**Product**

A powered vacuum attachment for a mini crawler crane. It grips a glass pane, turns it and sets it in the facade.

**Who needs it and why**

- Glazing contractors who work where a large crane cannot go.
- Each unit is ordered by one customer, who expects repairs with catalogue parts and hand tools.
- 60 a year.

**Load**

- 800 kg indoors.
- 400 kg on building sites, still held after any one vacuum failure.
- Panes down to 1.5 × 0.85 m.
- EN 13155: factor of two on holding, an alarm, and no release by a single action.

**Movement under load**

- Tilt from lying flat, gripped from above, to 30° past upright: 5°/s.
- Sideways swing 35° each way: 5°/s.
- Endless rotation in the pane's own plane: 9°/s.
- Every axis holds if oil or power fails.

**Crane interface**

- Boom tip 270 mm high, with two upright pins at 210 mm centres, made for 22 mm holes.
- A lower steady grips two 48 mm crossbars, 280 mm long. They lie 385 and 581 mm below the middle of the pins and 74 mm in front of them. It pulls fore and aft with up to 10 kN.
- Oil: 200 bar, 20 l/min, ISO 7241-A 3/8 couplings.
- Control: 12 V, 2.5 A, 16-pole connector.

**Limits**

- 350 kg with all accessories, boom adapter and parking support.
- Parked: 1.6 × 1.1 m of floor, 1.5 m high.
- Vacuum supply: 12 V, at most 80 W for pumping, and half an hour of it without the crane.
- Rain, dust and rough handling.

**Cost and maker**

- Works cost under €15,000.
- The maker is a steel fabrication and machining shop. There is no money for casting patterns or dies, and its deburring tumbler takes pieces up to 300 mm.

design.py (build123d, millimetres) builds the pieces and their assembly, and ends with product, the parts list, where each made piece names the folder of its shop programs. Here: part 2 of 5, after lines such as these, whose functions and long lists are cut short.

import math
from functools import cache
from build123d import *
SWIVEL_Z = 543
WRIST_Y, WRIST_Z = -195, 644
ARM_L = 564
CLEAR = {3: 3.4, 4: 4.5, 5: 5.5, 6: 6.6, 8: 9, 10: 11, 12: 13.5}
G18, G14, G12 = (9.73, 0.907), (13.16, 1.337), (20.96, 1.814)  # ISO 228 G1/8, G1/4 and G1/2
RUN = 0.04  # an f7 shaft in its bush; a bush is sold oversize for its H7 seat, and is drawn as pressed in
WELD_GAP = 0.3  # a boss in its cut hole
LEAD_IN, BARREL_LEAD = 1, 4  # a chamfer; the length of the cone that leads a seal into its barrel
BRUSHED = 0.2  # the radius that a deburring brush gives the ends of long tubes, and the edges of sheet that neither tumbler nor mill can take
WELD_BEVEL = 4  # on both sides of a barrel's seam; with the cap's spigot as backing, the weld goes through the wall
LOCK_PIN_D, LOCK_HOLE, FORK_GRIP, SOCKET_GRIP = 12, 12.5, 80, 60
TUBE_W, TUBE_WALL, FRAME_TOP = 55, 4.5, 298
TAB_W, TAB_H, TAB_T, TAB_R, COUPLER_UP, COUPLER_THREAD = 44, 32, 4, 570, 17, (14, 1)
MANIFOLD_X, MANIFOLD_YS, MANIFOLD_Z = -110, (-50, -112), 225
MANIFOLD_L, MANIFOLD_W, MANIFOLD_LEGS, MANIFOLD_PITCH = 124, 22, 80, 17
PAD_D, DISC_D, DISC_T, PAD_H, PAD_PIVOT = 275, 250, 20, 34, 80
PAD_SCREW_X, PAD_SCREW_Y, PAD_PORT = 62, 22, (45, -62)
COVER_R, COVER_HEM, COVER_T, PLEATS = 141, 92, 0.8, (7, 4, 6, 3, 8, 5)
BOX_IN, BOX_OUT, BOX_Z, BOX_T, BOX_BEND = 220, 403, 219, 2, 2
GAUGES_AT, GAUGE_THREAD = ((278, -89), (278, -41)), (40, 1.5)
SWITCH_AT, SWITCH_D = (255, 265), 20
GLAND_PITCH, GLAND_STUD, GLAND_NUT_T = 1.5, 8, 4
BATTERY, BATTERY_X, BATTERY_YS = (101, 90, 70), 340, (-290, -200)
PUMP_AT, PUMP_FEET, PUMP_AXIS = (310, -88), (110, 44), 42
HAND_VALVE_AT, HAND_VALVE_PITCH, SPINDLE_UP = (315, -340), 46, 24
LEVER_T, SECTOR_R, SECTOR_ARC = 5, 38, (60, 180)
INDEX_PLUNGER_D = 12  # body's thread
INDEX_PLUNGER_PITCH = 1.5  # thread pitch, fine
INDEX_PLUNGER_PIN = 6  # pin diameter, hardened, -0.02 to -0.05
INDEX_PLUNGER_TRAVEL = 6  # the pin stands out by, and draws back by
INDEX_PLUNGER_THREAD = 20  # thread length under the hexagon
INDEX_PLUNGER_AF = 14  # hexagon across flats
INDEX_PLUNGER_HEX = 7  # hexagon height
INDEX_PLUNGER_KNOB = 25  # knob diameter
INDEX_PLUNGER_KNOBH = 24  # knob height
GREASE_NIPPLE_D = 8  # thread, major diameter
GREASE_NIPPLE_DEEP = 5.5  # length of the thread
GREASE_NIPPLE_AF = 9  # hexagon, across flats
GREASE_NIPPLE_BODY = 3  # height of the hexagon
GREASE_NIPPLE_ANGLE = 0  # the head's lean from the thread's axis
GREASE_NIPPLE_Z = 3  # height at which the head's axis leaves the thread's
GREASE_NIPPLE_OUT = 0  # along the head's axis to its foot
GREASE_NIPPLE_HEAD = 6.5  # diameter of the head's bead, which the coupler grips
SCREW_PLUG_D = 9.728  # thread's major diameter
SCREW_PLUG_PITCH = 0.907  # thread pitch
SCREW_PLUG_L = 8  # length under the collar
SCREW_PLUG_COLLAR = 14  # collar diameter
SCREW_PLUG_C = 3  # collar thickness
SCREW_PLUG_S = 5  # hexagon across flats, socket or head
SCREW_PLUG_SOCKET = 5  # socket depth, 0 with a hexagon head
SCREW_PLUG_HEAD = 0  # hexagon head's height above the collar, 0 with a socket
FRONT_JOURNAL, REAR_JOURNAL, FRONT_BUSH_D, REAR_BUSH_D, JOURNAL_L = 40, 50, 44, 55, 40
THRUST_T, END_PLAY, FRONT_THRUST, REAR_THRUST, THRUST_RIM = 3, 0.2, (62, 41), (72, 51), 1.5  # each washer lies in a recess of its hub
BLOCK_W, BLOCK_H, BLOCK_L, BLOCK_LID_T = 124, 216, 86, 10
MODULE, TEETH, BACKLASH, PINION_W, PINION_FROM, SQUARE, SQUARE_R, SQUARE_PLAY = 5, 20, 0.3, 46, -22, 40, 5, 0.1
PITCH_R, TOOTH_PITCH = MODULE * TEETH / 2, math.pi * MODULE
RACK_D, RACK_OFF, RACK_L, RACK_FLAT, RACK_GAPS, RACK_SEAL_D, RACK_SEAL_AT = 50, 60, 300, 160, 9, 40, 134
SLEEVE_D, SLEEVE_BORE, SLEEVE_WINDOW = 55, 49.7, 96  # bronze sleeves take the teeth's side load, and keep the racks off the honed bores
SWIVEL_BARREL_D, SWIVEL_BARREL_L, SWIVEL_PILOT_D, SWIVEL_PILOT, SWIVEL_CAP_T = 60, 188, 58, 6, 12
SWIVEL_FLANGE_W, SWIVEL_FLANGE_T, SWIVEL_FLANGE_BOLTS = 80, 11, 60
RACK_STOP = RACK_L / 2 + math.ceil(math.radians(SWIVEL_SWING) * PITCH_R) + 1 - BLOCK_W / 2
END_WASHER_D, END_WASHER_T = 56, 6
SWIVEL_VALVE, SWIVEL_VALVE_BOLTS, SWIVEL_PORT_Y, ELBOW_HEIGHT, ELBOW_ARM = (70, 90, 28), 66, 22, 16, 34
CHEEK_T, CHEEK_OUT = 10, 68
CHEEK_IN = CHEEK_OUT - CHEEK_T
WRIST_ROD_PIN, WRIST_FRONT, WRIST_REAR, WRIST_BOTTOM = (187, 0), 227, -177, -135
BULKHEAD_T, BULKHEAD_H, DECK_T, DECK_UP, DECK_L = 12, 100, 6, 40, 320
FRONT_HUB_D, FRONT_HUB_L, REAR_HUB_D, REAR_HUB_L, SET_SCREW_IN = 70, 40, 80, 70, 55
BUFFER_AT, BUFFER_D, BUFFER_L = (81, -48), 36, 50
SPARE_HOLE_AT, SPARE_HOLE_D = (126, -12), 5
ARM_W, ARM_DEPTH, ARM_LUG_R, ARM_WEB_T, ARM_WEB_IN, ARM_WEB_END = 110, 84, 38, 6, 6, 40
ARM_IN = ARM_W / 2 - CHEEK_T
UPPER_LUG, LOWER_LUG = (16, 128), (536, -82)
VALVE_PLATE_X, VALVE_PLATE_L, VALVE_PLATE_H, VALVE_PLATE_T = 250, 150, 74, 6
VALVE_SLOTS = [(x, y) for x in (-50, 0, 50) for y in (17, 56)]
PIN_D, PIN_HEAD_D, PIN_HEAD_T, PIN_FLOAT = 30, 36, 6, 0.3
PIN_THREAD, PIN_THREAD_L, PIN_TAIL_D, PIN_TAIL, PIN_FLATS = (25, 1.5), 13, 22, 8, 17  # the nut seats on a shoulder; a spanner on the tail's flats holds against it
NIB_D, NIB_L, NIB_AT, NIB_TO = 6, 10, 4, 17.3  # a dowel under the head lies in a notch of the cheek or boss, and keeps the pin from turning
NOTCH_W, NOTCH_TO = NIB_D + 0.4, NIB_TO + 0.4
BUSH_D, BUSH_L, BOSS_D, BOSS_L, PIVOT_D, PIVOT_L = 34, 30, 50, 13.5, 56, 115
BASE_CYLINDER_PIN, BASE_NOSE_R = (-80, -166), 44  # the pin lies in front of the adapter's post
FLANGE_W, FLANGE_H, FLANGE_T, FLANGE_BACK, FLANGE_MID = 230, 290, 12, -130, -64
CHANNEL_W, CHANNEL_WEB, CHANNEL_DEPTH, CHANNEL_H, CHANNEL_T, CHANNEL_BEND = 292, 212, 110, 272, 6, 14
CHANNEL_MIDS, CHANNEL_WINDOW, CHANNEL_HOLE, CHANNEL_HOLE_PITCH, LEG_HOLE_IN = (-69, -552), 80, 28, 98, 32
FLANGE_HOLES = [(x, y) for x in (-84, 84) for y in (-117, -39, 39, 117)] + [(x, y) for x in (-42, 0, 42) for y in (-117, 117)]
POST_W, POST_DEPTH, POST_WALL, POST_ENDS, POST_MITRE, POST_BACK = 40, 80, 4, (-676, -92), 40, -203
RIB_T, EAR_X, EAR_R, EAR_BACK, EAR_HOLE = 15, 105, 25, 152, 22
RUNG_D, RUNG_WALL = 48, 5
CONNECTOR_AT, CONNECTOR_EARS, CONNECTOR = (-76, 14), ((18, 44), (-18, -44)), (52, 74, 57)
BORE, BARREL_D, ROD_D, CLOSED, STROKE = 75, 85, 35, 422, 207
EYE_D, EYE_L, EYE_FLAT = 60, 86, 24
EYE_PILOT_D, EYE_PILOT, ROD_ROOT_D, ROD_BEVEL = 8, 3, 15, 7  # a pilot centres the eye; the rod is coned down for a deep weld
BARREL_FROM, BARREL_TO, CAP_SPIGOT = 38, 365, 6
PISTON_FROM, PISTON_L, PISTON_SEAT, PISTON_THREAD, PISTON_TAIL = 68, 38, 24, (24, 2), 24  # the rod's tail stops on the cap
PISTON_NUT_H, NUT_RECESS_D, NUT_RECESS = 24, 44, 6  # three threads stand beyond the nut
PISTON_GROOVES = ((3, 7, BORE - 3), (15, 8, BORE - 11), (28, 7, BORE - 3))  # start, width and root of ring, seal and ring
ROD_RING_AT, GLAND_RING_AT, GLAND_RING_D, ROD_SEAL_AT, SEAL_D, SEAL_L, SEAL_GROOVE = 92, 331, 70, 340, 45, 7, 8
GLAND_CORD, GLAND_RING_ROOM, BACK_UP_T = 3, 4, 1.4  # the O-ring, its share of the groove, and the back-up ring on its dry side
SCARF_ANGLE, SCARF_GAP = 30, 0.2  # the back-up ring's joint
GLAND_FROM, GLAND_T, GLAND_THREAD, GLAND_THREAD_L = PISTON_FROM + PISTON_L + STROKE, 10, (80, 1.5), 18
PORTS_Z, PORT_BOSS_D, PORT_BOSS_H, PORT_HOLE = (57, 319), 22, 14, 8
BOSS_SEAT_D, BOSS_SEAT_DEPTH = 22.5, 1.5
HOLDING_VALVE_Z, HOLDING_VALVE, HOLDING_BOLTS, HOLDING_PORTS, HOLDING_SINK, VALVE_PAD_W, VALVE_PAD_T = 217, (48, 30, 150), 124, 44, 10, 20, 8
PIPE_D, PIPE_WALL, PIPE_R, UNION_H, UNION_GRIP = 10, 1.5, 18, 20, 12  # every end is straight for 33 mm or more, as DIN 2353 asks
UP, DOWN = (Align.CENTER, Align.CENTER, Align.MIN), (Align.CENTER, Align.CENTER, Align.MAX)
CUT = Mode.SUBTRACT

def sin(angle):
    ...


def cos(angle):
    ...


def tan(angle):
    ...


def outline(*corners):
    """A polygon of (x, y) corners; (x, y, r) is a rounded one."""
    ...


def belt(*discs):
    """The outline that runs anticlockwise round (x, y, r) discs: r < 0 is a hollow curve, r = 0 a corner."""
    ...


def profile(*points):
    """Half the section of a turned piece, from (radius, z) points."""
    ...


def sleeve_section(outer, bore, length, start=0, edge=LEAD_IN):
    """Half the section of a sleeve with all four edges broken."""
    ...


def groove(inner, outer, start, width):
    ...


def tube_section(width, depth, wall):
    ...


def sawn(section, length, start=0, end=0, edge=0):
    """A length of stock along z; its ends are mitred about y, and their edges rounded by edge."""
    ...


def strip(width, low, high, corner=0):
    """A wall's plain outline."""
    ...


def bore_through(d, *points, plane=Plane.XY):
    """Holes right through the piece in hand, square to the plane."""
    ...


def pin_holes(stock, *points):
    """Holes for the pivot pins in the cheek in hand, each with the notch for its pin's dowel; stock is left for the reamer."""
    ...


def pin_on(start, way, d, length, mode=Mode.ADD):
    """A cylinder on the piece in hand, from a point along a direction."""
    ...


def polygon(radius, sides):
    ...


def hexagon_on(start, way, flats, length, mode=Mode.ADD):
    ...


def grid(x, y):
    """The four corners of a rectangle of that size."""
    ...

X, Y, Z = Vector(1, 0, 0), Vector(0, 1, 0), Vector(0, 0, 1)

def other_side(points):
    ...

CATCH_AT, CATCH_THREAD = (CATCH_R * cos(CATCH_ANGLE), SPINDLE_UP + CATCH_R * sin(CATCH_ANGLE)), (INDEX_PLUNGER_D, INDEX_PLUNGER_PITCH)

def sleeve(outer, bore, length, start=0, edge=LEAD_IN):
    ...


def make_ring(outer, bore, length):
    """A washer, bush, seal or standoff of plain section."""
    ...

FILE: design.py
def make_pinion():
    base, root, tip = PITCH_R * cos(20), PITCH_R - 1.25 * MODULE, PITCH_R + MODULE

    def flank(r):
        """Half the angle that an involute tooth spans at radius r."""
        pressure = math.acos(min(base / r, 1))
        return math.degrees((TOOTH_PITCH - BACKLASH) / 4 / PITCH_R + tan(20) - math.radians(20) - math.tan(pressure) + pressure)

    def polar(r, angle):
        return (r * cos(angle), r * sin(angle))

    radii = [base + (tip - base) * (k / 6) ** 1.5 for k in range(7)]
    with BuildPart() as part:
        with BuildSketch() as teeth:
            with BuildLine():
                for middle in range(0, 360, 360 // TEETH):
                    for side in (-1, 1):
                        Line(polar(root, middle + side * flank(base)), polar(base, middle + side * flank(base)))
                        Spline(*[polar(r, middle + side * flank(r)) for r in radii])
                    ThreePointArc(*[polar(tip, middle + side * flank(tip)) for side in (-1, 0, 1)])
                    ThreePointArc(*[polar(root, middle + 180 / TEETH + side * (180 / TEETH - flank(base))) for side in (-1, 0, 1)])
            make_face()
            fillet(teeth.vertices().filter_by(lambda corner: math.hypot(corner.X, corner.Y) < root + 0.1), MODULE / 2)
            RectangleRounded(SQUARE, SQUARE, SQUARE_R, mode=CUT)
        extrude(amount=PINION_W)
    return part.part


def make_end_washer():
    with BuildPart() as part:
        Cylinder(END_WASHER_D / 2, END_WASHER_T, align=UP)
        bore_through(CLEAR[12], (0, 0))
    return part.part


RACK_PITCH_LINE = RACK_OFF - PITCH_R
RACK_END = [((SLEEVE_BORE - RUN) / 2, RACK_L / 2 - 2), ((SLEEVE_BORE - RUN) / 2 - 2, RACK_L / 2)]


def make_rack_piston():
    """A piston at each end; the teeth look along +y."""
    top, floor = RACK_PITCH_LINE + MODULE, RACK_PITCH_LINE - 1.25 * MODULE
    half = [TOOTH_PITCH / 4 + BACKLASH / 4 + (y - RACK_PITCH_LINE) * tan(20) for y in (floor, top)]
    with BuildPart() as part:
        revolve(profile((0, -RACK_L / 2), *[(r, -z) for r, z in reversed(RACK_END)], *RACK_END, (0, RACK_L / 2)), Axis.Z)
        for start in (RACK_SEAL_AT, -RACK_SEAL_AT - SEAL_GROOVE):
            revolve(groove(RACK_SEAL_D, RACK_D, start, SEAL_GROOVE), Axis.Z, mode=CUT)
        with Locations((0, top + RACK_D / 2, 0)):
            Box(RACK_D, RACK_D, RACK_FLAT, mode=CUT)
        with BuildSketch(Plane.YZ):
            with GridLocations(0, TOOTH_PITCH, 1, RACK_GAPS):
                add(outline((floor, -half[0], 0.2 * MODULE), (top, -half[1]), (top, half[1]), (floor, half[0], 0.2 * MODULE)))
        extrude(amount=RACK_D, both=True, mode=CUT)
    return part.part


SWIVEL_NOSE = [((SWIVEL_PILOT_D - RUN - LEAD_IN) / 2, -SWIVEL_PILOT), ((SWIVEL_PILOT_D - RUN) / 2, LEAD_IN / 2 - SWIVEL_PILOT), ((SWIVEL_PILOT_D - RUN) / 2, 0), (SWIVEL_BARREL_D / 2, 0)]
SWIVEL_SEAM = [(SWIVEL_BARREL_D / 2, SWIVEL_BARREL_L - WELD_BEVEL), (SWIVEL_BARREL_D / 2 - WELD_BEVEL, SWIVEL_BARREL_L)]


def make_swivel_barrel():
    """Honed tube with a turned pilot; z runs out from the block's side."""
    with BuildPart() as part:
        revolve(profile((RACK_D / 2, -SWIVEL_PILOT), *SWIVEL_NOSE, *SWIVEL_SEAM, (RACK_D / 2, SWIVEL_BARREL_L)), Axis.Z)
        with Locations((0, 0, -SWIVEL_PILOT)):
            Cone(RACK_D / 2 + LEAD_IN, RACK_D / 2, BARREL_LEAD, align=UP, mode=CUT)
    return part.part


def make_swivel_flange():
    with BuildPart() as part:
        with BuildSketch():
            RectangleRounded(SWIVEL_FLANGE_W + 4, SWIVEL_FLANGE_W + 4, 12)
        extrude(amount=SWIVEL_FLANGE_T)
        bore_through(SWIVEL_BARREL_D + WELD_GAP, (0, 0))
        bore_through(CLEAR[10], *grid(SWIVEL_FLANGE_BOLTS, SWIVEL_FLANGE_BOLTS))
    return part.part


SWIVEL_END, PORT_TAP = SWIVEL_BARREL_L + SWIVEL_CAP_T, 12
SWIVEL_CAP = [(11, RACK_STOP), (12, RACK_STOP + 1), (12, SWIVEL_BARREL_L - 6), (RACK_D / 2 - 1, SWIVEL_BARREL_L - 6), (RACK_D / 2 - 0.1, SWIVEL_BARREL_L - 5), (RACK_D / 2 - 0.1, SWIVEL_BARREL_L),
              (SWIVEL_BARREL_D / 2 - WELD_BEVEL, SWIVEL_BARREL_L), (SWIVEL_BARREL_D / 2, SWIVEL_BARREL_L + WELD_BEVEL), (SWIVEL_BARREL_D / 2, SWIVEL_END - 2), (SWIVEL_BARREL_D / 2 - 2, SWIVEL_END)]


def make_swivel_cap():
    """Its nose is the rack's stop."""
    with BuildPart() as part:
        revolve(profile((0, RACK_STOP), *SWIVEL_CAP, (0, SWIVEL_END)), Axis.Z)
        bore_through(PORT_HOLE, (0, 0))
        pin_on((0, 0, SWIVEL_END), -Z, G14[0], PORT_TAP + 4, CUT)
    return part.part


# ---------------------------------------------------------------- Wrist bracket

def make_wrist_cheek(stock=0):
    with BuildPart() as part:
        extrude(belt((WRIST_REAR + 10, WRIST_BOTTOM + 10, 10), (WRIST_FRONT - 10, WRIST_BOTTOM + 10, 10), (*WRIST_ROD_PIN, WRIST_FRONT - WRIST_ROD_PIN[0]), (94, 100, -80), (0, 0, 42),
                     (-82, 3, -37), (-124, -64, 30), (WRIST_REAR + 15, -64, 15)), CHEEK_T)
        pin_holes(stock, (0, 0), WRIST_ROD_PIN)
        bore_through(8, BUFFER_AT)
        bore_through(SPARE_HOLE_D, SPARE_HOLE_AT)
    return part.part


def bulkhead(hub_d):
    with BuildPart() as part:
        rise, low = BULKHEAD_H / 2, WRIST_Z + WRIST_BOTTOM - SWIVEL_Z
        extrude(outline((-CHEEK_IN, low), (-30, -rise - 2, 15), (30, -rise - 2, 15), (CHEEK_IN, low), (CHEEK_IN, rise + 2), (-CHEEK_IN, rise + 2)), BULKHEAD_T)
        bore_through(hub_d + WELD_GAP, (0, 0))
    return part.part


def make_front_bulkhead():
    return bulkhead(FRONT_HUB_D)


def make_rear_bulkhead():
    return bulkhead(REAR_HUB_D)


def make_wrist_deck():
    with BuildPart() as part:
        Box(2 * CHEEK_IN, DECK_L, DECK_T, align=UP)
    return part.part


WASHER_PLAY = 0.2


def hub(outer, bore, length, washer):
    """Its thrust face, at z = length, is the floor of a recess."""
    r, b, seat, top = outer / 2, bore / 2, (washer[0] + WASHER_PLAY) / 2, length + THRUST_RIM
    with BuildPart() as part:
        revolve(profile((b + LEAD_IN, 0), (r - LEAD_IN, 0), (r, LEAD_IN), (r, top - LEAD_IN), (r - LEAD_IN, top), (seat, top), (seat, length), (b + LEAD_IN, length), (b, length - LEAD_IN), (b, LEAD_IN)), Axis.Z)
    return part.part


def make_front_hub():
    return hub(FRONT_HUB_D, FRONT_JOURNAL, FRONT_HUB_L, FRONT_THRUST)


def make_rear_hub():
    with BuildPart() as part:
        add(hub(REAR_HUB_D, SQUARE, REAR_HUB_L, REAR_THRUST))
        with BuildSketch():
            RectangleRounded(SQUARE, SQUARE, SQUARE_R)
        extrude(amount=REAR_HUB_L, mode=CUT)
        pin_on((0, 0, REAR_HUB_L - SET_SCREW_IN), Y, 10, REAR_HUB_D, CUT)
    return part.part


# ---------------------------------------------------------------- Arm and pins

def make_arm_cheek():
    edge = ARM_DEPTH / 2
    with BuildPart() as part:
        extrude(belt((0, 0, edge), (454, -2 * edge, -edge), (*LOWER_LUG, ARM_LUG_R), (ARM_L, 0, edge), (108, edge + 55, -55), (*UPPER_LUG, ARM_LUG_R)), CHEEK_T)
        bore_through(PIVOT_D + WELD_GAP, (0, 0), (ARM_L, 0))
        bore_through(BOSS_D + WELD_GAP, UPPER_LUG, LOWER_LUG)
    return part.part


def make_arm_web():
    with BuildPart() as part:
        Box(ARM_L - 2 * ARM_WEB_END, 2 * ARM_IN, ARM_WEB_T, align=UP)
    return part.part


def make_valve_plate():
    with BuildPart() as part:
        with BuildSketch():
            add(strip(VALVE_PLATE_L, 0, VALVE_PLATE_H, 5))
            with Locations(*VALVE_SLOTS):
                SlotOverall(20, CLEAR[8], mode=CUT)
        extrude(amount=VALVE_PLATE_T)
    return part.part


def make_pivot_tube():
    return sleeve(PIVOT_D, BUSH_D, PIVOT_L, -PIVOT_L / 2)


def make_pin_boss():
    with BuildPart() as part:
        revolve(sleeve_section(BOSS_D, PIN_D, BOSS_L, edge=LEAD_IN / 2), Axis.Z)
        Box(NOTCH_TO, NOTCH_W, BOSS_L, align=(Align.MIN, Align.CENTER, Align.MIN), mode=CUT)
    return part.part


PIN_RELIEF, PIN_RELIEF_D = 3, 22.6


def pin_profile(grip, stock=0):
    r, thread, tail, shoulder = (PIN_D - RUN + stock) / 2, PIN_THREAD[0] / 2, PIN_TAIL_D / 2, grip + PIN_FLOAT
    nut_end, end = shoulder + PIN_THREAD_L, pin_end(grip)
    return [(PIN_HEAD_D / 2 - 1.5, -PIN_HEAD_T), (PIN_HEAD_D / 2, 1.5 - PIN_HEAD_T), (PIN_HEAD_D / 2, 0), (r, 0), (r, shoulder - (LEAD_IN + stock) / 2), ((PIN_D - RUN - LEAD_IN) / 2, shoulder),
            (thread, shoulder), (thread, nut_end - thread + tail), (tail, nut_end), (tail, end - LEAD_IN), (tail - LEAD_IN, end)]


def pin_end(grip):
    return grip + PIN_FLOAT + PIN_THREAD_L + PIN_TAIL


def pivot_pin(grip):
    """The full shank runs through both cheeks."""
    with BuildPart() as part:
        revolve(profile((0, -PIN_HEAD_T), *pin_profile(grip), (0, pin_end(grip))), Axis.Z)
        revolve(groove(PIN_RELIEF_D, PIN_HEAD_D, grip + PIN_FLOAT, PIN_RELIEF), Axis.Z, mode=CUT)
        with BuildSketch(Plane.XY.offset(pin_end(grip))):
            Circle(PIN_D / 2)
            Rectangle(PIN_D, PIN_FLATS, mode=CUT)
        extrude(amount=-PIN_TAIL, mode=CUT)
        revolve(Plane((NIB_TO - NIB_L, 0, NIB_AT), z_dir=X) * profile((0, -0.3 * NIB_D), (NIB_D / 2, 0), (NIB_D / 2, NIB_L), (0, NIB_L)), Axis((0, 0, NIB_AT), X), mode=CUT)
    return part.part


def make_nib():
    """ISO 2338 dowel."""
    r, edge = NIB_D / 2, 0.1 * NIB_D
    with BuildPart() as part:
        revolve(profile((0, 0), (r - edge, 0), (r, edge), (r, NIB_L - edge), (r - edge, NIB_L), (0, NIB_L)), Axis.Z)
    return part.part


def make_long_pin():
    return pivot_pin(2 * CHEEK_OUT)


def make_short_pin():
    return pivot_pin(PIVOT_L)


# ---------------------------------------------------------------- Base bracket and boom adapter

CONNECTOR_SCREWS = [(CONNECTOR_AT[0] - x, CONNECTOR_AT[1] + y) for x, y in CONNECTOR_EARS]


def make_base_cheek(stock=0):
    back, top, (x, y) = FLANGE_BACK + FLANGE_T, FLANGE_MID + FLANGE_H / 2, BASE_CYLINDER_PIN
    with BuildPart() as part:
        extrude(belt((back, y - 41, 0), (x, y, 41), (x + 91, -118, -50), (0, 0, BASE_NOSE_R), (-42, top - 20, 20), (back, top, 0)), CHEEK_T)
        pin_holes(stock, (0, 0), BASE_CYLINDER_PIN)
        bore_through(14, (-69, 55))  # lifting eye
        bore_through(5, *CONNECTOR_SCREWS)
    return part.part


def make_base_flange():
    """Origin in the middle of the bolt pattern."""
    with BuildPart() as part:
        with BuildSketch():
            with Locations((0, FLANGE_MID - CHANNEL_MIDS[0])):
                RectangleRounded(FLANGE_W, FLANGE_H, 8)
        extrude(amount=FLANGE_T)
        bore_through(12, *FLANGE_HOLES)
    return part.part


FACET = (CHANNEL_W - CHANNEL_WEB) / 2
CHANNEL_ROWS = (-CHANNEL_HOLE_PITCH, 0, CHANNEL_HOLE_PITCH)
# Mouth and inward direction of the lightening holes in the slanted faces and the legs
CHANNEL_HOLES = [(Vector(side * (CHANNEL_WEB + FACET) / 2, y, FACET / 2), Vector(-side, 0, 1).normalized()) for side in (-1, 1) for y in CHANNEL_ROWS] + \
                [(Vector(side * CHANNEL_W / 2, y, CHANNEL_DEPTH - LEG_HOLE_IN), -X * side) for side in (-1, 1) for y in CHANNEL_ROWS[::2]]


def channel_face(inset):
    """The corners of the channel's outer or inner face, from the web to the edge of one leg, as (x, z)."""
    radius, step = CHANNEL_BEND + CHANNEL_T - inset, inset * tan(22.5)
    return [(CHANNEL_WEB / 2 - step, inset, radius), (CHANNEL_W / 2 - inset, FACET + step, radius), (CHANNEL_W / 2 - inset, CHANNEL_DEPTH)]


def mirrored(half):
    return half + other_side(half)


def make_adapter_channel():
    """z runs from the web toward the boom."""
    with BuildPart() as part:
        extrude(Plane.XZ * outline(*mirrored(channel_face(0) + channel_face(CHANNEL_T)[::-1])), CHANNEL_H / 2, both=True)
        bore_through(CHANNEL_WINDOW, (0, 0))
        bore_through(CLEAR[12], *FLANGE_HOLES)
        for mouth, way in CHANNEL_HOLES:
            pin_on(mouth - way, way, CHANNEL_HOLE, CHANNEL_T + 2, CUT)
    return part.part


def make_adapter_rib():
    """Closes an end of the upper channel; its two ears take the boom pins."""
    tip = EAR_BACK + EAR_R
    half = channel_face(0) + [(EAR_X + EAR_R, CHANNEL_DEPTH + 12), (EAR_X + EAR_R, tip, EAR_R - 1), (EAR_X - EAR_R, tip, EAR_R - 1), (EAR_X - EAR_R, 90, 20), (35, 46, 20)]
    with BuildPart() as part:
        extrude(outline(*mirrored(half)), RIB_T, dir=Z)
        bore_through(EAR_HOLE, (EAR_X, EAR_BACK), (-EAR_X, EAR_BACK))
    return part.part


def make_adapter_post():
    with BuildPart() as part:
        add(sawn(tube_section(POST_W, POST_DEPTH, POST_WALL), POST_ENDS[1] - POST_ENDS[0], POST_MITRE, -POST_MITRE, BRUSHED))
    return part.part


RUNG_L = CHANNEL_W - 2 * CHANNEL_T


def make_adapter_rung():
    with BuildPart() as part:
        Cylinder(RUNG_D / 2, RUNG_L, align=UP)
        bore_through(RUNG_D - 2 * RUNG_WALL, (0, 0))
    return part.part


# ---------------------------------------------------------------- Tilt cylinders

def make_cylinder_eye():
    """z runs along the pin; the flat, at +x, is welded to the cap or the rod."""
    with BuildPart() as part:
        revolve(sleeve_section(EYE_D, BUSH_D, EYE_L, -EYE_L / 2), Axis.Z)
        split(bisect_by=Plane.YZ.offset(EYE_FLAT), keep=Keep.BOTTOM)
        pin_on((EYE_FLAT, 0, 0), -X, EYE_PILOT_D, EYE_PILOT + 0.5, CUT)
    return part.part


PILOT_R = (EYE_PILOT_D - 0.1) / 2
BARREL_CAP = [(PILOT_R, EYE_FLAT - EYE_PILOT), (PILOT_R, EYE_FLAT), (BARREL_D / 2 - 4, EYE_FLAT), (BARREL_D / 2, EYE_FLAT + 4), (BARREL_D / 2, BARREL_FROM - WELD_BEVEL), (BARREL_D / 2 - WELD_BEVEL, BARREL_FROM),
              (BORE / 2 - 0.1, BARREL_FROM), (BORE / 2 - 0.1, BARREL_FROM + CAP_SPIGOT - 1), (BORE / 2 - 1, BARREL_FROM + CAP_SPIGOT)]


def make_barrel_cap():
    with BuildPart() as part:
        revolve(profile((0, EYE_FLAT - EYE_PILOT), *BARREL_CAP, (0, BARREL_FROM + CAP_SPIGOT)), Axis.Z)
    return part.part


THREAD_RELIEF = 3
BARREL_RELIEF = (BARREL_TO - GLAND_THREAD_L - THREAD_RELIEF, GLAND_THREAD[0] + 0.4)
BARREL_SEAM, BOSS_FROM = [(BARREL_D / 2 - WELD_BEVEL, BARREL_FROM), (BARREL_D / 2, BARREL_FROM + WELD_BEVEL)], BARREL_D / 2 - BOSS_SEAT_DEPTH


def make_barrel():
    """Tube that is threaded for the gland and honed once its bosses and pad are welded on."""
    with BuildPart() as part:
        revolve(profile((BORE / 2, BARREL_FROM), *BARREL_SEAM, (BARREL_D / 2, BARREL_TO), (BORE / 2, BARREL_TO)), Axis.Z)
        pin_on((0, 0, BARREL_TO), -Z, GLAND_THREAD[0], GLAND_THREAD_L, CUT)
        pin_on((0, 0, BARREL_RELIEF[0]), Z, BARREL_RELIEF[1], THREAD_RELIEF, CUT)
        with Locations((0, 0, BARREL_RELIEF[0])):
            Cone(BORE / 2, BORE / 2 + LEAD_IN, BARREL_LEAD, align=DOWN, mode=CUT)
        for z in PORTS_Z:
            pin_on((0, 0, z), X, PORT_HOLE, BARREL_D, CUT)
            pin_on((BOSS_FROM, 0, z), X, BOSS_SEAT_D, BARREL_D, CUT)
    return part.part


def make_port_boss():
    return make_ring(PORT_BOSS_D, G14[0], PORT_BOSS_H)


def make_valve_pad():
    with BuildPart() as part:
        with BuildSketch():
            RectangleRounded(HOLDING_VALVE[2], VALVE_PAD_W, 3)
        extrude(amount=VALVE_PAD_T)
        bore_through(6, (HOLDING_BOLTS / 2, 0), (-HOLDING_BOLTS / 2, 0))
    return part.part


ROD_FROM, ROD_TO, PISTON_TO = PISTON_FROM - PISTON_TAIL, CLOSED - EYE_FLAT, PISTON_FROM + PISTON_L
ROD = [(PISTON_SEAT / 2 - 1.5, ROD_FROM), ((PISTON_SEAT - RUN) / 2, ROD_FROM + 1.5), ((PISTON_SEAT - RUN) / 2, PISTON_TO),
       (ROD_D / 2 - 1.5, PISTON_TO), ((ROD_D - RUN) / 2, PISTON_TO + 4), ((ROD_D - RUN) / 2, ROD_TO - ROD_BEVEL), (ROD_ROOT_D / 2, ROD_TO), (PILOT_R, ROD_TO), (PILOT_R, ROD_TO + EYE_PILOT)]
NUT_SEAT = PISTON_FROM + NUT_RECESS
ROD_GROOVES = ((NUT_SEAT + 1, 4, 21), (ROD_RING_AT, 3, 21))  # the thread's relief, and the O-ring under the piston


def make_rod():
    with BuildPart() as part:
        revolve(profile((0, ROD_FROM), *ROD, (0, ROD_TO + EYE_PILOT)), Axis.Z)
        for start, width, root in ROD_GROOVES:
            revolve(groove(root, ROD_D, start, width), Axis.Z, mode=CUT)
    return part.part


PISTON_D = BORE - 0.6


def make_piston():
    with BuildPart() as part:
        revolve(sleeve_section(PISTON_D, PISTON_SEAT, PISTON_L, PISTON_FROM, LEAD_IN / 2), Axis.Z)
        for start, width, root in PISTON_GROOVES:
            revolve(groove(root, BORE, PISTON_FROM + start, width), Axis.Z, mode=CUT)
        pin_on((0, 0, NUT_SEAT), -Z, NUT_RECESS_D, NUT_RECESS, CUT)
    return part.part


GLAND_TO, GLAND_BORE = BARREL_TO + GLAND_T, ROD_D + 0.05
GLAND = [(BORE / 2 - 6, GLAND_FROM), (BORE / 2 - 5, GLAND_FROM + 1), (BORE / 2 - 5, PORTS_Z[1] + 6), (BORE / 2 - 1, PORTS_Z[1] + 6), (BORE / 2 - 0.05, PORTS_Z[1] + 8), (BORE / 2 - 0.05, BARREL_TO - GLAND_THREAD_L),
         (GLAND_THREAD[0] / 2 - 1, BARREL_TO - GLAND_THREAD_L), (GLAND_THREAD[0] / 2, BARREL_TO - GLAND_THREAD_L + 1), (GLAND_THREAD[0] / 2, BARREL_TO), (BARREL_D / 2, BARREL_TO), (BARREL_D / 2, GLAND_TO - 2), (BARREL_D / 2 - 2, GLAND_TO)]
GLAND_GROOVES = ((GLAND_RING_AT, GLAND_RING_ROOM + BACK_UP_T, GLAND_RING_D), (BARREL_TO - THREAD_RELIEF, THREAD_RELIEF, GLAND_THREAD[0] - 2.5))
SPANNER_HOLES, SPANNER_D, SPANNER_DEPTH = ((0, 33), (0, -33)), 6, 6


def make_gland():
    with BuildPart() as part:
        revolve(profile((GLAND_BORE / 2, GLAND_FROM), *GLAND, (GLAND_BORE / 2, GLAND_TO)), Axis.Z)
        for start, width, root in GLAND_GROOVES:
            revolve(groove(root, BARREL_D, start, width), Axis.Z, mode=CUT)
        pin_on((0, 0, ROD_SEAL_AT), Z, SEAL_D, SEAL_GROOVE, CUT)
        pin_on((0, 0, GLAND_TO), -Z, SEAL_D, SEAL_L, CUT)  # the wiper's seat
        for x, y in SPANNER_HOLES:
            with Locations((x, y, GLAND_TO - SPANNER_DEPTH)):
                Cylinder(SPANNER_D / 2, SPANNER_DEPTH, align=UP, mode=CUT)
                Cone(0, SPANNER_D / 2, 0.3 * SPANNER_D, align=DOWN, mode=CUT)
    return part.part


VALVE_FROM = BARREL_D / 2 + VALVE_PAD_T
VALVE_TO = VALVE_FROM + HOLDING_VALVE[0]
PIPE_FROM, PIPE_TOP = BOSS_FROM + PORT_BOSS_H + UNION_H - UNION_GRIP, VALVE_TO + ELBOW_HEIGHT
# The pipes' corner points; each starts along x
LONG_PIPE, SHORT_PIPE = ([(PIPE_FROM, 0, port), (PIPE_TOP, 0, port), (PIPE_TOP, 0, HOLDING_VALVE_Z + side * (HOLDING_PORTS / 2 + ELBOW_ARM - UNION_GRIP))] for port, side in zip(PORTS_Z, (-1, 1)))
SWIVEL_PIPE_OFF = (BLOCK_L / 2 + BLOCK_LID_T + SWIVEL_VALVE[2] / 2, RACK_OFF - SWIVEL_PORT_Y)  # from a barrel's axis to its port on the valve
SWIVEL_PIPE_X = BLOCK_W / 2 + SWIVEL_END + ELBOW_HEIGHT
SWIVEL_PIPE = [(SWIVEL_VALVE[0] / 2 + UNION_H - UNION_GRIP, 0, 0), (SWIVEL_PIPE_X, 0, 0), (SWIVEL_PIPE_X, 0, math.hypot(*SWIVEL_PIPE_OFF) - ELBOW_ARM + UNION_GRIP)]


def oil_pipe(corners):
    with BuildPart() as part:
        with BuildLine():
            FilletPolyline(*corners, radius=PIPE_R)
        with BuildSketch(Plane(corners[0], z_dir=X)):
            Circle(PIPE_D / 2)
            Circle(PIPE_D / 2 - PIPE_WALL, mode=CUT)
        sweep()
    return part.part


def make_long_pipe():
    return oil_pipe(LONG_PIPE)


def make_short_pipe():
    return oil_pipe(SHORT_PIPE)


def make_swivel_pipe():
    return oil_pipe(SWIVEL_PIPE)


# ---------------------------------------------------------------- Standard parts

HEX_HEADS = {6: (10, 4), 8: (13, 5.3), 10: (16, 6.4), 12: (18, 7.5)}  # across flats, height
CAP_HEADS = {5: (8.5, 4), 6: (10, 5), 8: (13, 6), 10: (16, 8), 12: (18, 10)}  # diameter, key
NYLOC_HEIGHTS = {6: (5.2, 7), 8: (6.8, 9.2), 12: (10.8, 14.4)}


def shank(d, length):
    return profile((0, 0), (0, -length), (d / 2 - 0.6, -length), (d / 2, 0.6 - length), (d / 2, 0))


def bevel_cone(flats, height):
    """Keeps a hexagon but for its top corners."""
    return profile((0, -500), (flats, -500), (flats, height - 0.29 * flats), (flats / 2, height), (0, height))


@cache
def make_hex_bolt(d, length):
    flats, head = HEX_HEADS[d]
    with BuildPart() as part:
        hexagon_on((0, 0, 0), Z, flats, head)
        revolve(bevel_cone(flats, head), Axis.Z, mode=Mode.INTERSECT)
        revolve(shank(d, length), Axis.Z)
    return part.part


def make_flange_bolt(d, length):
    """DIN 6921."""
    flats = HEX_HEADS[d][0]
    with BuildPart() as part:
        hexagon_on((0, 0, 0), Z, flats, d)
        revolve(bevel_cone(flats, d), Axis.Z, mode=Mode.INTERSECT)
        revolve(profile((0, 0), (d + 1, 0), (d + 1, 0.15 * d), (flats / 2 - 0.5, 0.3 * d), (0, 0.3 * d)), Axis.Z)
        revolve(shank(d, length), Axis.Z)
    return part.part


@cache
def make_cap_screw(d, length):
    head, key = CAP_HEADS[d]
    with BuildPart() as part:
        Cylinder(head / 2, d, align=UP)
        chamfer(part.edges().sort_by(Axis.Z)[-1], d / 10)
        revolve(shank(d, length), Axis.Z)
        hexagon_on((0, 0, d), -Z, key, 0.55 * d, CUT)
    return part.part


def make_pan_screw(d, length, head, height):
    with BuildPart() as part:
        Cylinder(head / 2, height, align=UP)
        fillet(part.edges().sort_by(Axis.Z)[-1], height / 2)
        revolve(shank(d, length), Axis.Z)
        with Locations((0, 0, height)):
            Box(head / 2, d / 5, height, mode=CUT)
            Box(d / 5, head / 2, height, mode=CUT)
    return part.part


def make_set_screw(d, length):
    with BuildPart() as part:
        revolve(shank(d, length), Axis.Z)
        hexagon_on((0, 0, 0), -Z, d / 2, d / 2, CUT)
    return part.part


@cache
def make_lock_nut(d):
    flats, (body, height) = HEX_HEADS[d][0], NYLOC_HEIGHTS[d]
    with BuildPart() as part:
        hexagon_on((0, 0, 0), Z, flats, body)
        Cylinder(0.47 * flats, height, align=UP)
        fillet(part.edges().sort_by(Axis.Z)[-1], d / 10)
        bore_through(d, (0, 0))
    return part.part


def make_plain_nut(d, flats, height):
    with BuildPart() as part:
        hexagon_on((0, 0, 0), Z, flats, height)
        revolve(bevel_cone(flats, height), Axis.Z, mode=Mode.INTERSECT)
        bore_through(d, (0, 0))
    return part.part


def make_ring_nut(d, outer, height):
    with BuildPart() as part:
        revolve(profile((d / 2, 0), (outer / 2, 0), (outer / 2, 0.7 * height), (outer / 2 - 2, height), (d / 2, height)), Axis.Z)
        with PolarLocations(outer / 2, 4):
            Box((outer - d) / 4, 5, 2 * height, mode=CUT)
    return part.part


def make_guide_ring():
    _, width, root = PISTON_GROOVES[0]
    with BuildPart() as part:
        revolve(groove(root, BORE - RUN, 0, width - 0.2), Axis.Z, 355)
    return part.part


def make_back_up_ring():
    """Fills the groove from its root to the barrel, so that the oil can't drive the O-ring into the gap; the scarf lets it open over the gland's spigot."""
    with BuildPart() as part:
        revolve(groove(GLAND_RING_D, BORE, 0, BACK_UP_T), Axis.Z)
        with Locations(Pos(BORE / 2, 0, BACK_UP_T / 2) * Rot(SCARF_ANGLE, 0, 0)):
            Box(BORE / 2, BORE / 2, SCARF_GAP, mode=CUT)
    return part.part


def make_o_ring(bore, cord):
    with BuildPart() as part:
        Torus((bore + cord) / 2, cord / 2)
    return part.part


SQUEEZE = 0.4  # a seal is drawn free, this far into each face that it presses on


def make_u_cup(bore, outer):
    """Its lips open toward +z."""
    r, w, h = bore / 2, (outer - bore) / 2, SEAL_L
    with BuildPart() as part:
        revolve(profile((r + 0.05 * w, 0), (r + 0.95 * w, 0), (r + w + SQUEEZE, 0.82 * h), (r + 0.88 * w, h), (r + 0.7 * w, h), (r + w / 2, 0.55 * h), (r + 0.3 * w, h), (r + 0.12 * w, h), (r - SQUEEZE, 0.82 * h)), Axis.Z)
    return part.part


def make_detent_pin(grip):
    # the ball, which gives way in the holes, is left undrawn
    with BuildPart() as part:
        revolve(profile((0, -grip - 12), (LOCK_PIN_D / 2 - 2, -grip - 12), (LOCK_PIN_D / 2, -grip - 10), (LOCK_PIN_D / 2, 0), (8.5, 0), (8.5, 3), (6, 3), (6, 14, 2), (0, 14)), Axis.Z)
        bore_through(3.4, (0, 10), plane=Plane.YZ)
    return part.part


def make_cable_gland(d, flats, height, bore):
    with BuildPart() as part:
        pin_on((0, 0, -GLAND_STUD), Z, d, GLAND_STUD + 6)
        hexagon_on((0, 0, 0), Z, flats, 3.5)
        hexagon_on((0, 0, 5.5), Z, flats, height - 11)
        revolve(profile((0, height - 6), (flats / 2, height - 6), (flats / 2, height, 3), (0, height)), Axis.Z)
        bore_through(bore, (0, 0))
    return part.part


def make_index_plunger_body():
    with BuildPart() as body:
        Cylinder(INDEX_PLUNGER_D / 2, INDEX_PLUNGER_THREAD, align=(Align.CENTER, Align.CENTER, Align.MAX))
        chamfer(body.edges().group_by(Axis.Z)[0], 0.6 * INDEX_PLUNGER_PITCH)
        with BuildSketch():
            RegularPolygon(INDEX_PLUNGER_AF / 2, 6, major_radius=False)
        extrude(amount=INDEX_PLUNGER_HEX)
        Cylinder(INDEX_PLUNGER_PIN / 2 + 0.03, 4 * INDEX_PLUNGER_THREAD, mode=Mode.SUBTRACT)
    return body.part

def make_index_plunger_plunger():
    low, r = INDEX_PLUNGER_HEX + 0.3, INDEX_PLUNGER_KNOB / 2  # the knob's underside
    with BuildPart() as plunger:
        with Locations((0, 0, -INDEX_PLUNGER_THREAD - INDEX_PLUNGER_TRAVEL)):
            Cylinder(INDEX_PLUNGER_PIN / 2, INDEX_PLUNGER_THREAD + INDEX_PLUNGER_TRAVEL + low + 1, align=(Align.CENTER, Align.CENTER, Align.MIN))
        chamfer(plunger.edges().group_by(Axis.Z)[0], 0.08 * INDEX_PLUNGER_PIN)
        with BuildSketch(Plane.XZ):
            with BuildLine():
                neck = Spline((0.62 * r, low), (0.94 * r, low + 0.55 * INDEX_PLUNGER_KNOBH), tangents=((-0.1, 1), (1, 0.9)))
                rim = ThreePointArc(neck @ 1, (r, low + 0.65 * INDEX_PLUNGER_KNOBH), (0.93 * r, low + 0.76 * INDEX_PLUNGER_KNOBH))
                crown = Spline(rim @ 1, (0, low + INDEX_PLUNGER_KNOBH), tangents=((-0.6, 0.5), (-1, 0)))
                Polyline(crown @ 1, (0, low), neck @ 0)
            make_face()
        revolve(axis=Axis.Z)
    return plunger.part


def make_grease_nipple_nipple():
    lean = math.radians(GREASE_NIPPLE_ANGLE)
    along = (math.sin(lean), 0, math.cos(lean))
    with BuildPart() as nipple:
        Cylinder(GREASE_NIPPLE_D / 2, GREASE_NIPPLE_DEEP, align=(Align.CENTER, Align.CENTER, Align.MAX))
        chamfer(nipple.edges().group_by(Axis.Z)[0], 0.6)
        with BuildSketch():
            RegularPolygon(GREASE_NIPPLE_AF / 2, 6, major_radius=False, rotation=30)  # a flat faces +x
        extrude(amount=GREASE_NIPPLE_BODY)
        with BuildSketch(Plane(origin=(0, 0, GREASE_NIPPLE_Z), x_dir=(along[2], 0, -along[0]), z_dir=(0, -1, 0))):  # half the head
            f = GREASE_NIPPLE_OUT
            Polygon((0, 0), (3, 0), (3, f), (2.45, f + 1.4), (2.45, f + 2.8), (GREASE_NIPPLE_HEAD / 2, f + 3.8), (GREASE_NIPPLE_HEAD / 2, f + 4.9), (1.6, f + 7.5), (0, f + 7.5), align=None)
        revolve(axis=Axis((0, 0, GREASE_NIPPLE_Z), along))
        with Locations(Plane(origin=(0, 0, GREASE_NIPPLE_Z), x_dir=(along[2], 0, -along[0]), z_dir=along).offset(GREASE_NIPPLE_OUT + 7.5)):
            Cylinder(1, 1, mode=Mode.SUBTRACT)
            with Locations((0, 0, -0.9)):
                Sphere(0.9)  # the ball that closes it
        with Locations((0, 0, -GREASE_NIPPLE_DEEP)):
            Cylinder(1.25, GREASE_NIPPLE_DEEP + GREASE_NIPPLE_Z, align=(Align.CENTER, Align.CENTER, Align.MIN), mode=Mode.SUBTRACT)
    return nipple.part


def make_screw_plug_plug():
    with BuildPart() as plug:
        Cylinder(SCREW_PLUG_D / 2, SCREW_PLUG_L, align=(Align.CENTER, Align.CENTER, Align.MAX))
        chamfer(plug.edges().group_by(Axis.Z)[0], 0.7 * SCREW_PLUG_PITCH)
        with BuildSketch():  # the undercut where the thread runs out
            Circle(SCREW_PLUG_D / 2 + 1)
            Circle(SCREW_PLUG_D / 2 - 0.8 * SCREW_PLUG_PITCH, mode=Mode.SUBTRACT)
        extrude(amount=-1.5 * SCREW_PLUG_PITCH, mode=Mode.SUBTRACT)
        Cylinder(SCREW_PLUG_COLLAR / 2, SCREW_PLUG_C, align=(Align.CENTER, Align.CENTER, Align.MIN))
        chamfer(plug.edges().group_by(Axis.Z)[-1], 0.5)
        if SCREW_PLUG_HEAD:
            with BuildPart(mode=Mode.PRIVATE) as head:
                with BuildSketch(Plane.XY.offset(SCREW_PLUG_C)):
                    RegularPolygon(SCREW_PLUG_S / 2, 6, major_radius=False)
                extrude(amount=SCREW_PLUG_HEAD)
                with Locations((0, 0, SCREW_PLUG_C)):  # the corners are turned off at 30 degrees
                    Cone(SCREW_PLUG_S * 0.475 + 1.732 * SCREW_PLUG_HEAD, SCREW_PLUG_S * 0.475, SCREW_PLUG_HEAD, align=(Align.CENTER, Align.CENTER, Align.MIN), mode=Mode.INTERSECT)
            add(head.part)
        if SCREW_PLUG_SOCKET:
            with BuildSketch(Plane.XY.offset(SCREW_PLUG_C)):
                RegularPolygon(SCREW_PLUG_S / 2, 6, major_radius=False)
            extrude(amount=-SCREW_PLUG_SOCKET, mode=Mode.SUBTRACT)
    return plug.part


# ---------------------------------------------------------------- Bought vacuum parts

TUBE_D, PUSH_IN_L, ELBOW_UP, ELBOW_REACH = 8, 12, 15.5, 23.5
PAD_SCREWS = grid(2 * PAD_SCREW_X, 2 * PAD_SCREW_Y)


def push_in_port(start, way):
    """A push-in collar for the 8 mm tube, on the piece in hand."""
    pin_on(start, way, 14, PUSH_IN_L)
    pin_on(start, way, TUBE_D + 0.2, PUSH_IN_L, CUT)


def make_pad_disc():
    with BuildPart() as part:
        Cylinder(DISC_D / 2, DISC_T, align=DOWN)
        chamfer(part.edges().sort_by(Axis.Z)[-1], 2)
        for x, y in PAD_SCREWS:
            pin_on((x, y, 0), -Z, 8, 15, CUT)
        bore_through(G14[0], PAD_PORT)
    return part.part


def make_pad_lip():
    r, tip = DISC_D / 2, PAD_D / 2
    with BuildPart() as part:
        revolve(profile((r - 14, -DISC_T), (r, -DISC_T), (r, -4), (r + 5, -4), (r + 5, -DISC_T), (tip, 2 - PAD_H), (tip, -PAD_H), (tip - 5, -PAD_H), (r - 12, -DISC_T - 5)), Axis.Z)
    return part.part


def make_pad_cover():
    """Cloth over the pad's face, gathered on its back by an elastic hem."""
    r, face, count = COVER_R, -PAD_H - COVER_T, 6 * len(PLEATS)

    def section(k):
        puff = PLEATS[k // 2 % len(PLEATS)] * (k % 2)
        line = [(r - 8, face), (r - 2.5, face + 0.2), (r + puff / 4, -27), (r - 2 + puff / 2, -10 + puff / 3), (r - 10 + puff / 2, 1 + puff), (r - 28, 3 + puff), (COVER_HEM + 6, 2.5 + puff / 2), (COVER_HEM, COVER_T)]
        inner = [(x - COVER_T * dx, z - COVER_T * dz) for (x, z), (dx, dz) in zip(line, ((0, -1), (0.5, -1), (1, 0), (1, 0.3), (0.7, 0.7), (0, 1), (-0.3, 1), (-1, 1)))]
        return Rot(0, 0, k * 180 / count) * profile(*line, *inner[::-1])

    with BuildPart(mode=Mode.PRIVATE) as sector:
        loft([section(k) for k in range(2 * len(PLEATS) + 1)], ruled=True)
    with BuildPart() as part:
        extrude(Plane.XY.offset(face) * polygon(r - 8, 2 * count), COVER_T, dir=Z)
        with PolarLocations(0, 6):
            add(sector.part)
    return part.part


def make_pad_buffer():
    with BuildPart() as part:
        Box(TUBE_W - 5, 70, PAD_PIVOT - TUBE_W / 2, align=UP)
        fillet(part.edges().filter_by(Axis.Z), 4)
    return part.part


def push_in_stud(*ways):
    with BuildPart() as part:
        hexagon_on((0, 0, 0), Z, 16, 5.5)
        pin_on((0, 0, 0), -Z, G14[0], 7)
        pin_on((0, 0, 0), Z, 15, ELBOW_UP + 7.5)
        for way in ways:
            pin_on((0, 0, ELBOW_UP), way, 13, ELBOW_REACH - PUSH_IN_L)
            push_in_port(Z * ELBOW_UP + way * (ELBOW_REACH - PUSH_IN_L), way)
            pin_on((0, 0, ELBOW_UP), way, 6, ELBOW_REACH, CUT)
        pin_on((0, 0, -7), Z, 7, ELBOW_UP + 11, CUT)
    return part.part


def make_push_in_elbow():
    return push_in_stud(X)


def make_push_in_tee():
    return push_in_stud(X, -X)


def make_push_in_fitting():
    with BuildPart() as part:
        hexagon_on((0, 0, 0), Z, 14, 6)
        pin_on((0, 0, 0), -Z, G18[0], 6)
        push_in_port((0, 0, 6), Z)
        bore_through(5, (0, 0))
    return part.part


COUPLER_TAIL = 26


def make_coupler():
    """Shuts when its plug is out."""
    with BuildPart() as part:
        hexagon_on((0, 0, 0), Z, 17, 6)
        revolve(profile((0, 6), (7, 6), (7, 12), (9, 13), (9, 30), (7, 32), (7, 36), (0, 36)), Axis.Z)
        pin_on((0, 0, 0), -Z, COUPLER_THREAD[0], COUPLER_TAIL - PUSH_IN_L)
        pin_on((0, 0, 0), -Z, 12, COUPLER_TAIL)
        pin_on((0, 0, -COUPLER_TAIL), Z, TUBE_D + 0.2, PUSH_IN_L, CUT)
        pin_on((0, 0, 36), -Z, 8, 16, CUT)
    return part.part


def make_tube_plug():
    with BuildPart() as part:
        hexagon_on((0, 0, 0), Z, 13, 16)
        revolve(profile((0, 16), (5, 16), (5, 26), (3, 28), (4, 30), (4, 40), (0, 40)), Axis.Z)
        bore_through(4, (0, 0))
        pin_on((0, 0, 0), Z, TUBE_D + 0.2, PUSH_IN_L, CUT)
    return part.part


MANIFOLD_PORTS = [(k - 3) * MANIFOLD_PITCH for k in range(7)]


def make_manifold():
    with BuildPart() as part:
        Box(MANIFOLD_L, MANIFOLD_W, MANIFOLD_W)
        for side in (-1, 1):
            pin_on((side * MANIFOLD_LEGS / 2, 0, 0), Z, 12, FRAME_TOP - MANIFOLD_Z)
            bore_through(CLEAR[6], (side * MANIFOLD_LEGS / 2, 0))
            pin_on((side * MANIFOLD_L / 2, 0, 0), -X * side, G18[0], 10, CUT)
        for x in MANIFOLD_PORTS:
            push_in_port((x, MANIFOLD_W / 2, 0), Y)
    return part.part


VACUUM_SWITCH_L = 50


def make_vacuum_switch(thread):
    with BuildPart() as part:
        pin_on((0, 0, 0), -Z, thread[0], 8)
        hexagon_on((0, 0, 0), Z, 22, 8)
        revolve(profile((0, 8), (14, 8), (14, VACUUM_SWITCH_L - 6, 3), (5, VACUUM_SWITCH_L - 6), (5, VACUUM_SWITCH_L), (0, VACUUM_SWITCH_L)), Axis.Z)
    return part.part


LINE_FILTER_L, LINE_FILTER_W, BOWL_L = 36, 26, 26


def make_line_filter():
    """Its stud goes into the manifold; the bowl hangs toward +x."""
    with BuildPart() as part:
        Box(MANIFOLD_W, LINE_FILTER_W, LINE_FILTER_L, align=UP)
        fillet(part.edges().filter_by(Axis.Z), 3)
        pin_on((0, 0, 0), -Z, G18[0], 8)
        pin_on((0, 0, LINE_FILTER_L), -Z, G18[0], 8, CUT)
    return part.part


def make_filter_bowl():
    """Clear, with a drain cock in its foot."""
    top = Vector(MANIFOLD_W / 2, 0, LINE_FILTER_L / 2)
    with BuildPart() as part:
        pin_on(top, X, LINE_FILTER_W - 2, BOWL_L)
        fillet(part.edges().sort_by(Axis.X)[-1], 6)
        hexagon_on(top + X * BOWL_L, X, 8, 6)
        pin_on(top, X, LINE_FILTER_W - 8, BOWL_L - 6, CUT)
    return part.part


GAUGE_DEPTH = 26


def make_gauge_case():
    r = GAUGE_THREAD[0] / 2
    with BuildPart() as part:
        revolve(profile((0, -GAUGE_DEPTH), (r, -GAUGE_DEPTH), (r, 0), (r + 3, 0), (r + 3, 3, 2), (r - 2, 3), (r - 2, 1), (r - 1, 1), (r - 1, 0), (0, 0)), Axis.Z)
        push_in_port((0, 0, -GAUGE_DEPTH), -Z)
    return part.part


def make_gauge_dial():
    r = GAUGE_THREAD[0] / 2 - 1
    with BuildPart() as part:
        with BuildSketch():
            Circle(r)
            with PolarLocations(r - 4, 11, -45, 270, endpoint=True):
                Rectangle(4, 0.8, mode=CUT)
        extrude(amount=1)
        extrude(Plane.XY.offset(1) * outline((4, 1.5), (-14, 0), (4, -1.5)), 0.6, dir=Z)
    return part.part


HAND_VALVE_PORTS = [Vector(-20, side * HAND_VALVE_PITCH / 2, z) for side in (-1, 1) for z in (SPINDLE_UP - 10, SPINDLE_UP + 10)]
LEVER_Y = HAND_VALVE_PITCH + 4
LEVER_FROM, VALVE_BODY_L, CONTACT_T = LEVER_Y - 2, 34, 14
CONTACT_Y = -(HAND_VALVE_PITCH + VALVE_BODY_L + CONTACT_T) / 2


def make_hand_valve():
    """Two three-way ball valves on one spindle: each joins its pads to the reservoir or to the air."""
    with BuildPart() as part:
        for side in (-1, 1):
            y = side * HAND_VALVE_PITCH / 2
            with Locations((0, y, 0)):
                Box(40, VALVE_BODY_L, 2 * SPINDLE_UP, align=UP)
            hexagon_on((20, y, SPINDLE_UP), X, 17, 6)
            pin_on((26, y, SPINDLE_UP), X, 13, 12)  # silencer on the air port
        chamfer(part.edges().filter_by(Axis.Y).group_by(Axis.Z)[-1], 5)
        pin_on((0, -HAND_VALVE_PITCH / 2, SPINDLE_UP), Y, 26, HAND_VALVE_PITCH / 2 + LEVER_FROM)
        pin_on((0, LEVER_Y, SPINDLE_UP), -Y, 10, 24, CUT)
        for side in (-1, 1):
            pin_on((0, side * HAND_VALVE_PITCH / 2, 0), Z, 6, 10, CUT)
        for port in HAND_VALVE_PORTS:
            push_in_port(port, -X)
    return part.part


def make_valve_contact():
    """A sealed switch on the spindle's far end, closed only at "release"."""
    with BuildPart() as part:
        with Locations((0, CONTACT_Y, SPINDLE_UP)):
            Box(32, CONTACT_T, 28)
        fillet(part.edges().filter_by(Axis.Y), 3)
        pin_on((0, CONTACT_Y, SPINDLE_UP), -X, 10, 24)
    return part.part


def make_valve_lever():
    """The catch drops into the hole of its sector at "hold", and rides on the sector elsewhere."""
    with BuildPart() as part:
        with BuildSketch(Plane.XZ.offset(-LEVER_FROM)):
            with Locations((0, SPINDLE_UP)):
                Circle(SECTOR_R)
                add(outline((0, 0), *[(2 * SECTOR_R * cos(angle), 2 * SECTOR_R * sin(angle)) for angle in (SECTOR_ARC[0], sum(SECTOR_ARC) / 2, SECTOR_ARC[1])]), mode=Mode.INTERSECT)
            add(belt((0, SPINDLE_UP, 12), (-26, 66, 8)))
        extrude(amount=LEVER_T, dir=Y)
        bore_through(INDEX_PLUNGER_PIN + 0.1, CATCH_AT, plane=Plane.XZ)
        pin_on((0, LEVER_Y, SPINDLE_UP), -Y, 9.9, 24)
        pin_on((-26, LEVER_Y + 0.5, 66), -X, 10, 40)
    return part.part


def make_lever_grip():
    with BuildPart() as part:
        pin_on((-36, LEVER_Y + 0.5, 66), -X, 22, 72)
        fillet(part.edges().sort_by(Axis.X)[0], 6)
        pin_on((-26, LEVER_Y + 0.5, 66), -X, 10, 40, CUT)
    return part.part


PUMP_HEAD_X, PUMP_HEAD_W = 50, 66
FILTER_PORTS = (15, 38)


def make_pump():
    with BuildPart() as part:
        Box(PUMP_FEET[0] + 20, PUMP_FEET[1] + 16, 9, align=UP)
        pin_on((-78, 0, PUMP_AXIS), X, 62, 100)
        with Locations((PUMP_HEAD_X, 0, 9)):
            Box(PUMP_HEAD_W, PUMP_HEAD_W, 72, align=UP)
        fillet(part.edges().filter_by(Axis.X).group_by(Axis.Z)[-1], 8)
        pin_on((PUMP_HEAD_X, PUMP_HEAD_W / 2, PUMP_AXIS), -Y, G14[0], 12, CUT)
        for x, y in grid(*PUMP_FEET):
            pin_on((x, y, 0), Z, 6, 9, CUT)
    return part.part


def make_filter():
    with BuildPart() as part:
        pin_on((0, 0, 0), -Z, G14[0], 9)
        hexagon_on((0, 0, 0), Z, 36, 52)
        for z in FILTER_PORTS:
            pin_on((0, 18, z), -Y, G18[0], 9, CUT)
    return part.part


CHECK_VALVE_L = 36


def make_check_valve():
    with BuildPart() as part:
        pin_on((0, 0, 0), -Z, G18[0], 6)
        hexagon_on((0, 0, 0), Z, 15, CHECK_VALVE_L - PUSH_IN_L)
        push_in_port((0, 0, CHECK_VALVE_L - PUSH_IN_L), Z)
    return part.part


# ---------------------------------------------------------------- Bought electric parts

TERMINAL_L, TERMINAL_Y, TERMINAL_UP = 6, 30, 50


def make_battery():
    with BuildPart() as part:
        Box(*BATTERY, align=UP)
        fillet(part.edges(), 3)
        with Locations(*[(-(BATTERY[0] + TERMINAL_L) / 2, side * TERMINAL_Y, TERMINAL_UP) for side in (-1, 1)]):
            Box(TERMINAL_L, 4.8, 0.8)
    return part.part


def make_main_switch():
    with BuildPart() as part:
        revolve(profile((0, -18), (SWITCH_D / 2, -18), (SWITCH_D / 2, -BOX_T - 3), (SWITCH_D / 2 + 0.5, -BOX_T), (SWITCH_D / 2, -BOX_T), (SWITCH_D / 2, 0), (11.5, 0), (11.5, 2), (8, 2), (8, 5, 2), (0, 5)), Axis.Z)
        with Locations((0, 4, -18), (0, -4, -18)):
            Box(4.8, 0.8, 7, align=DOWN)
    return part.part


LAMP_L, JACK_L, FUSE_L, FUSE_TAB = 24, 13, 34, (4, 0, -30)
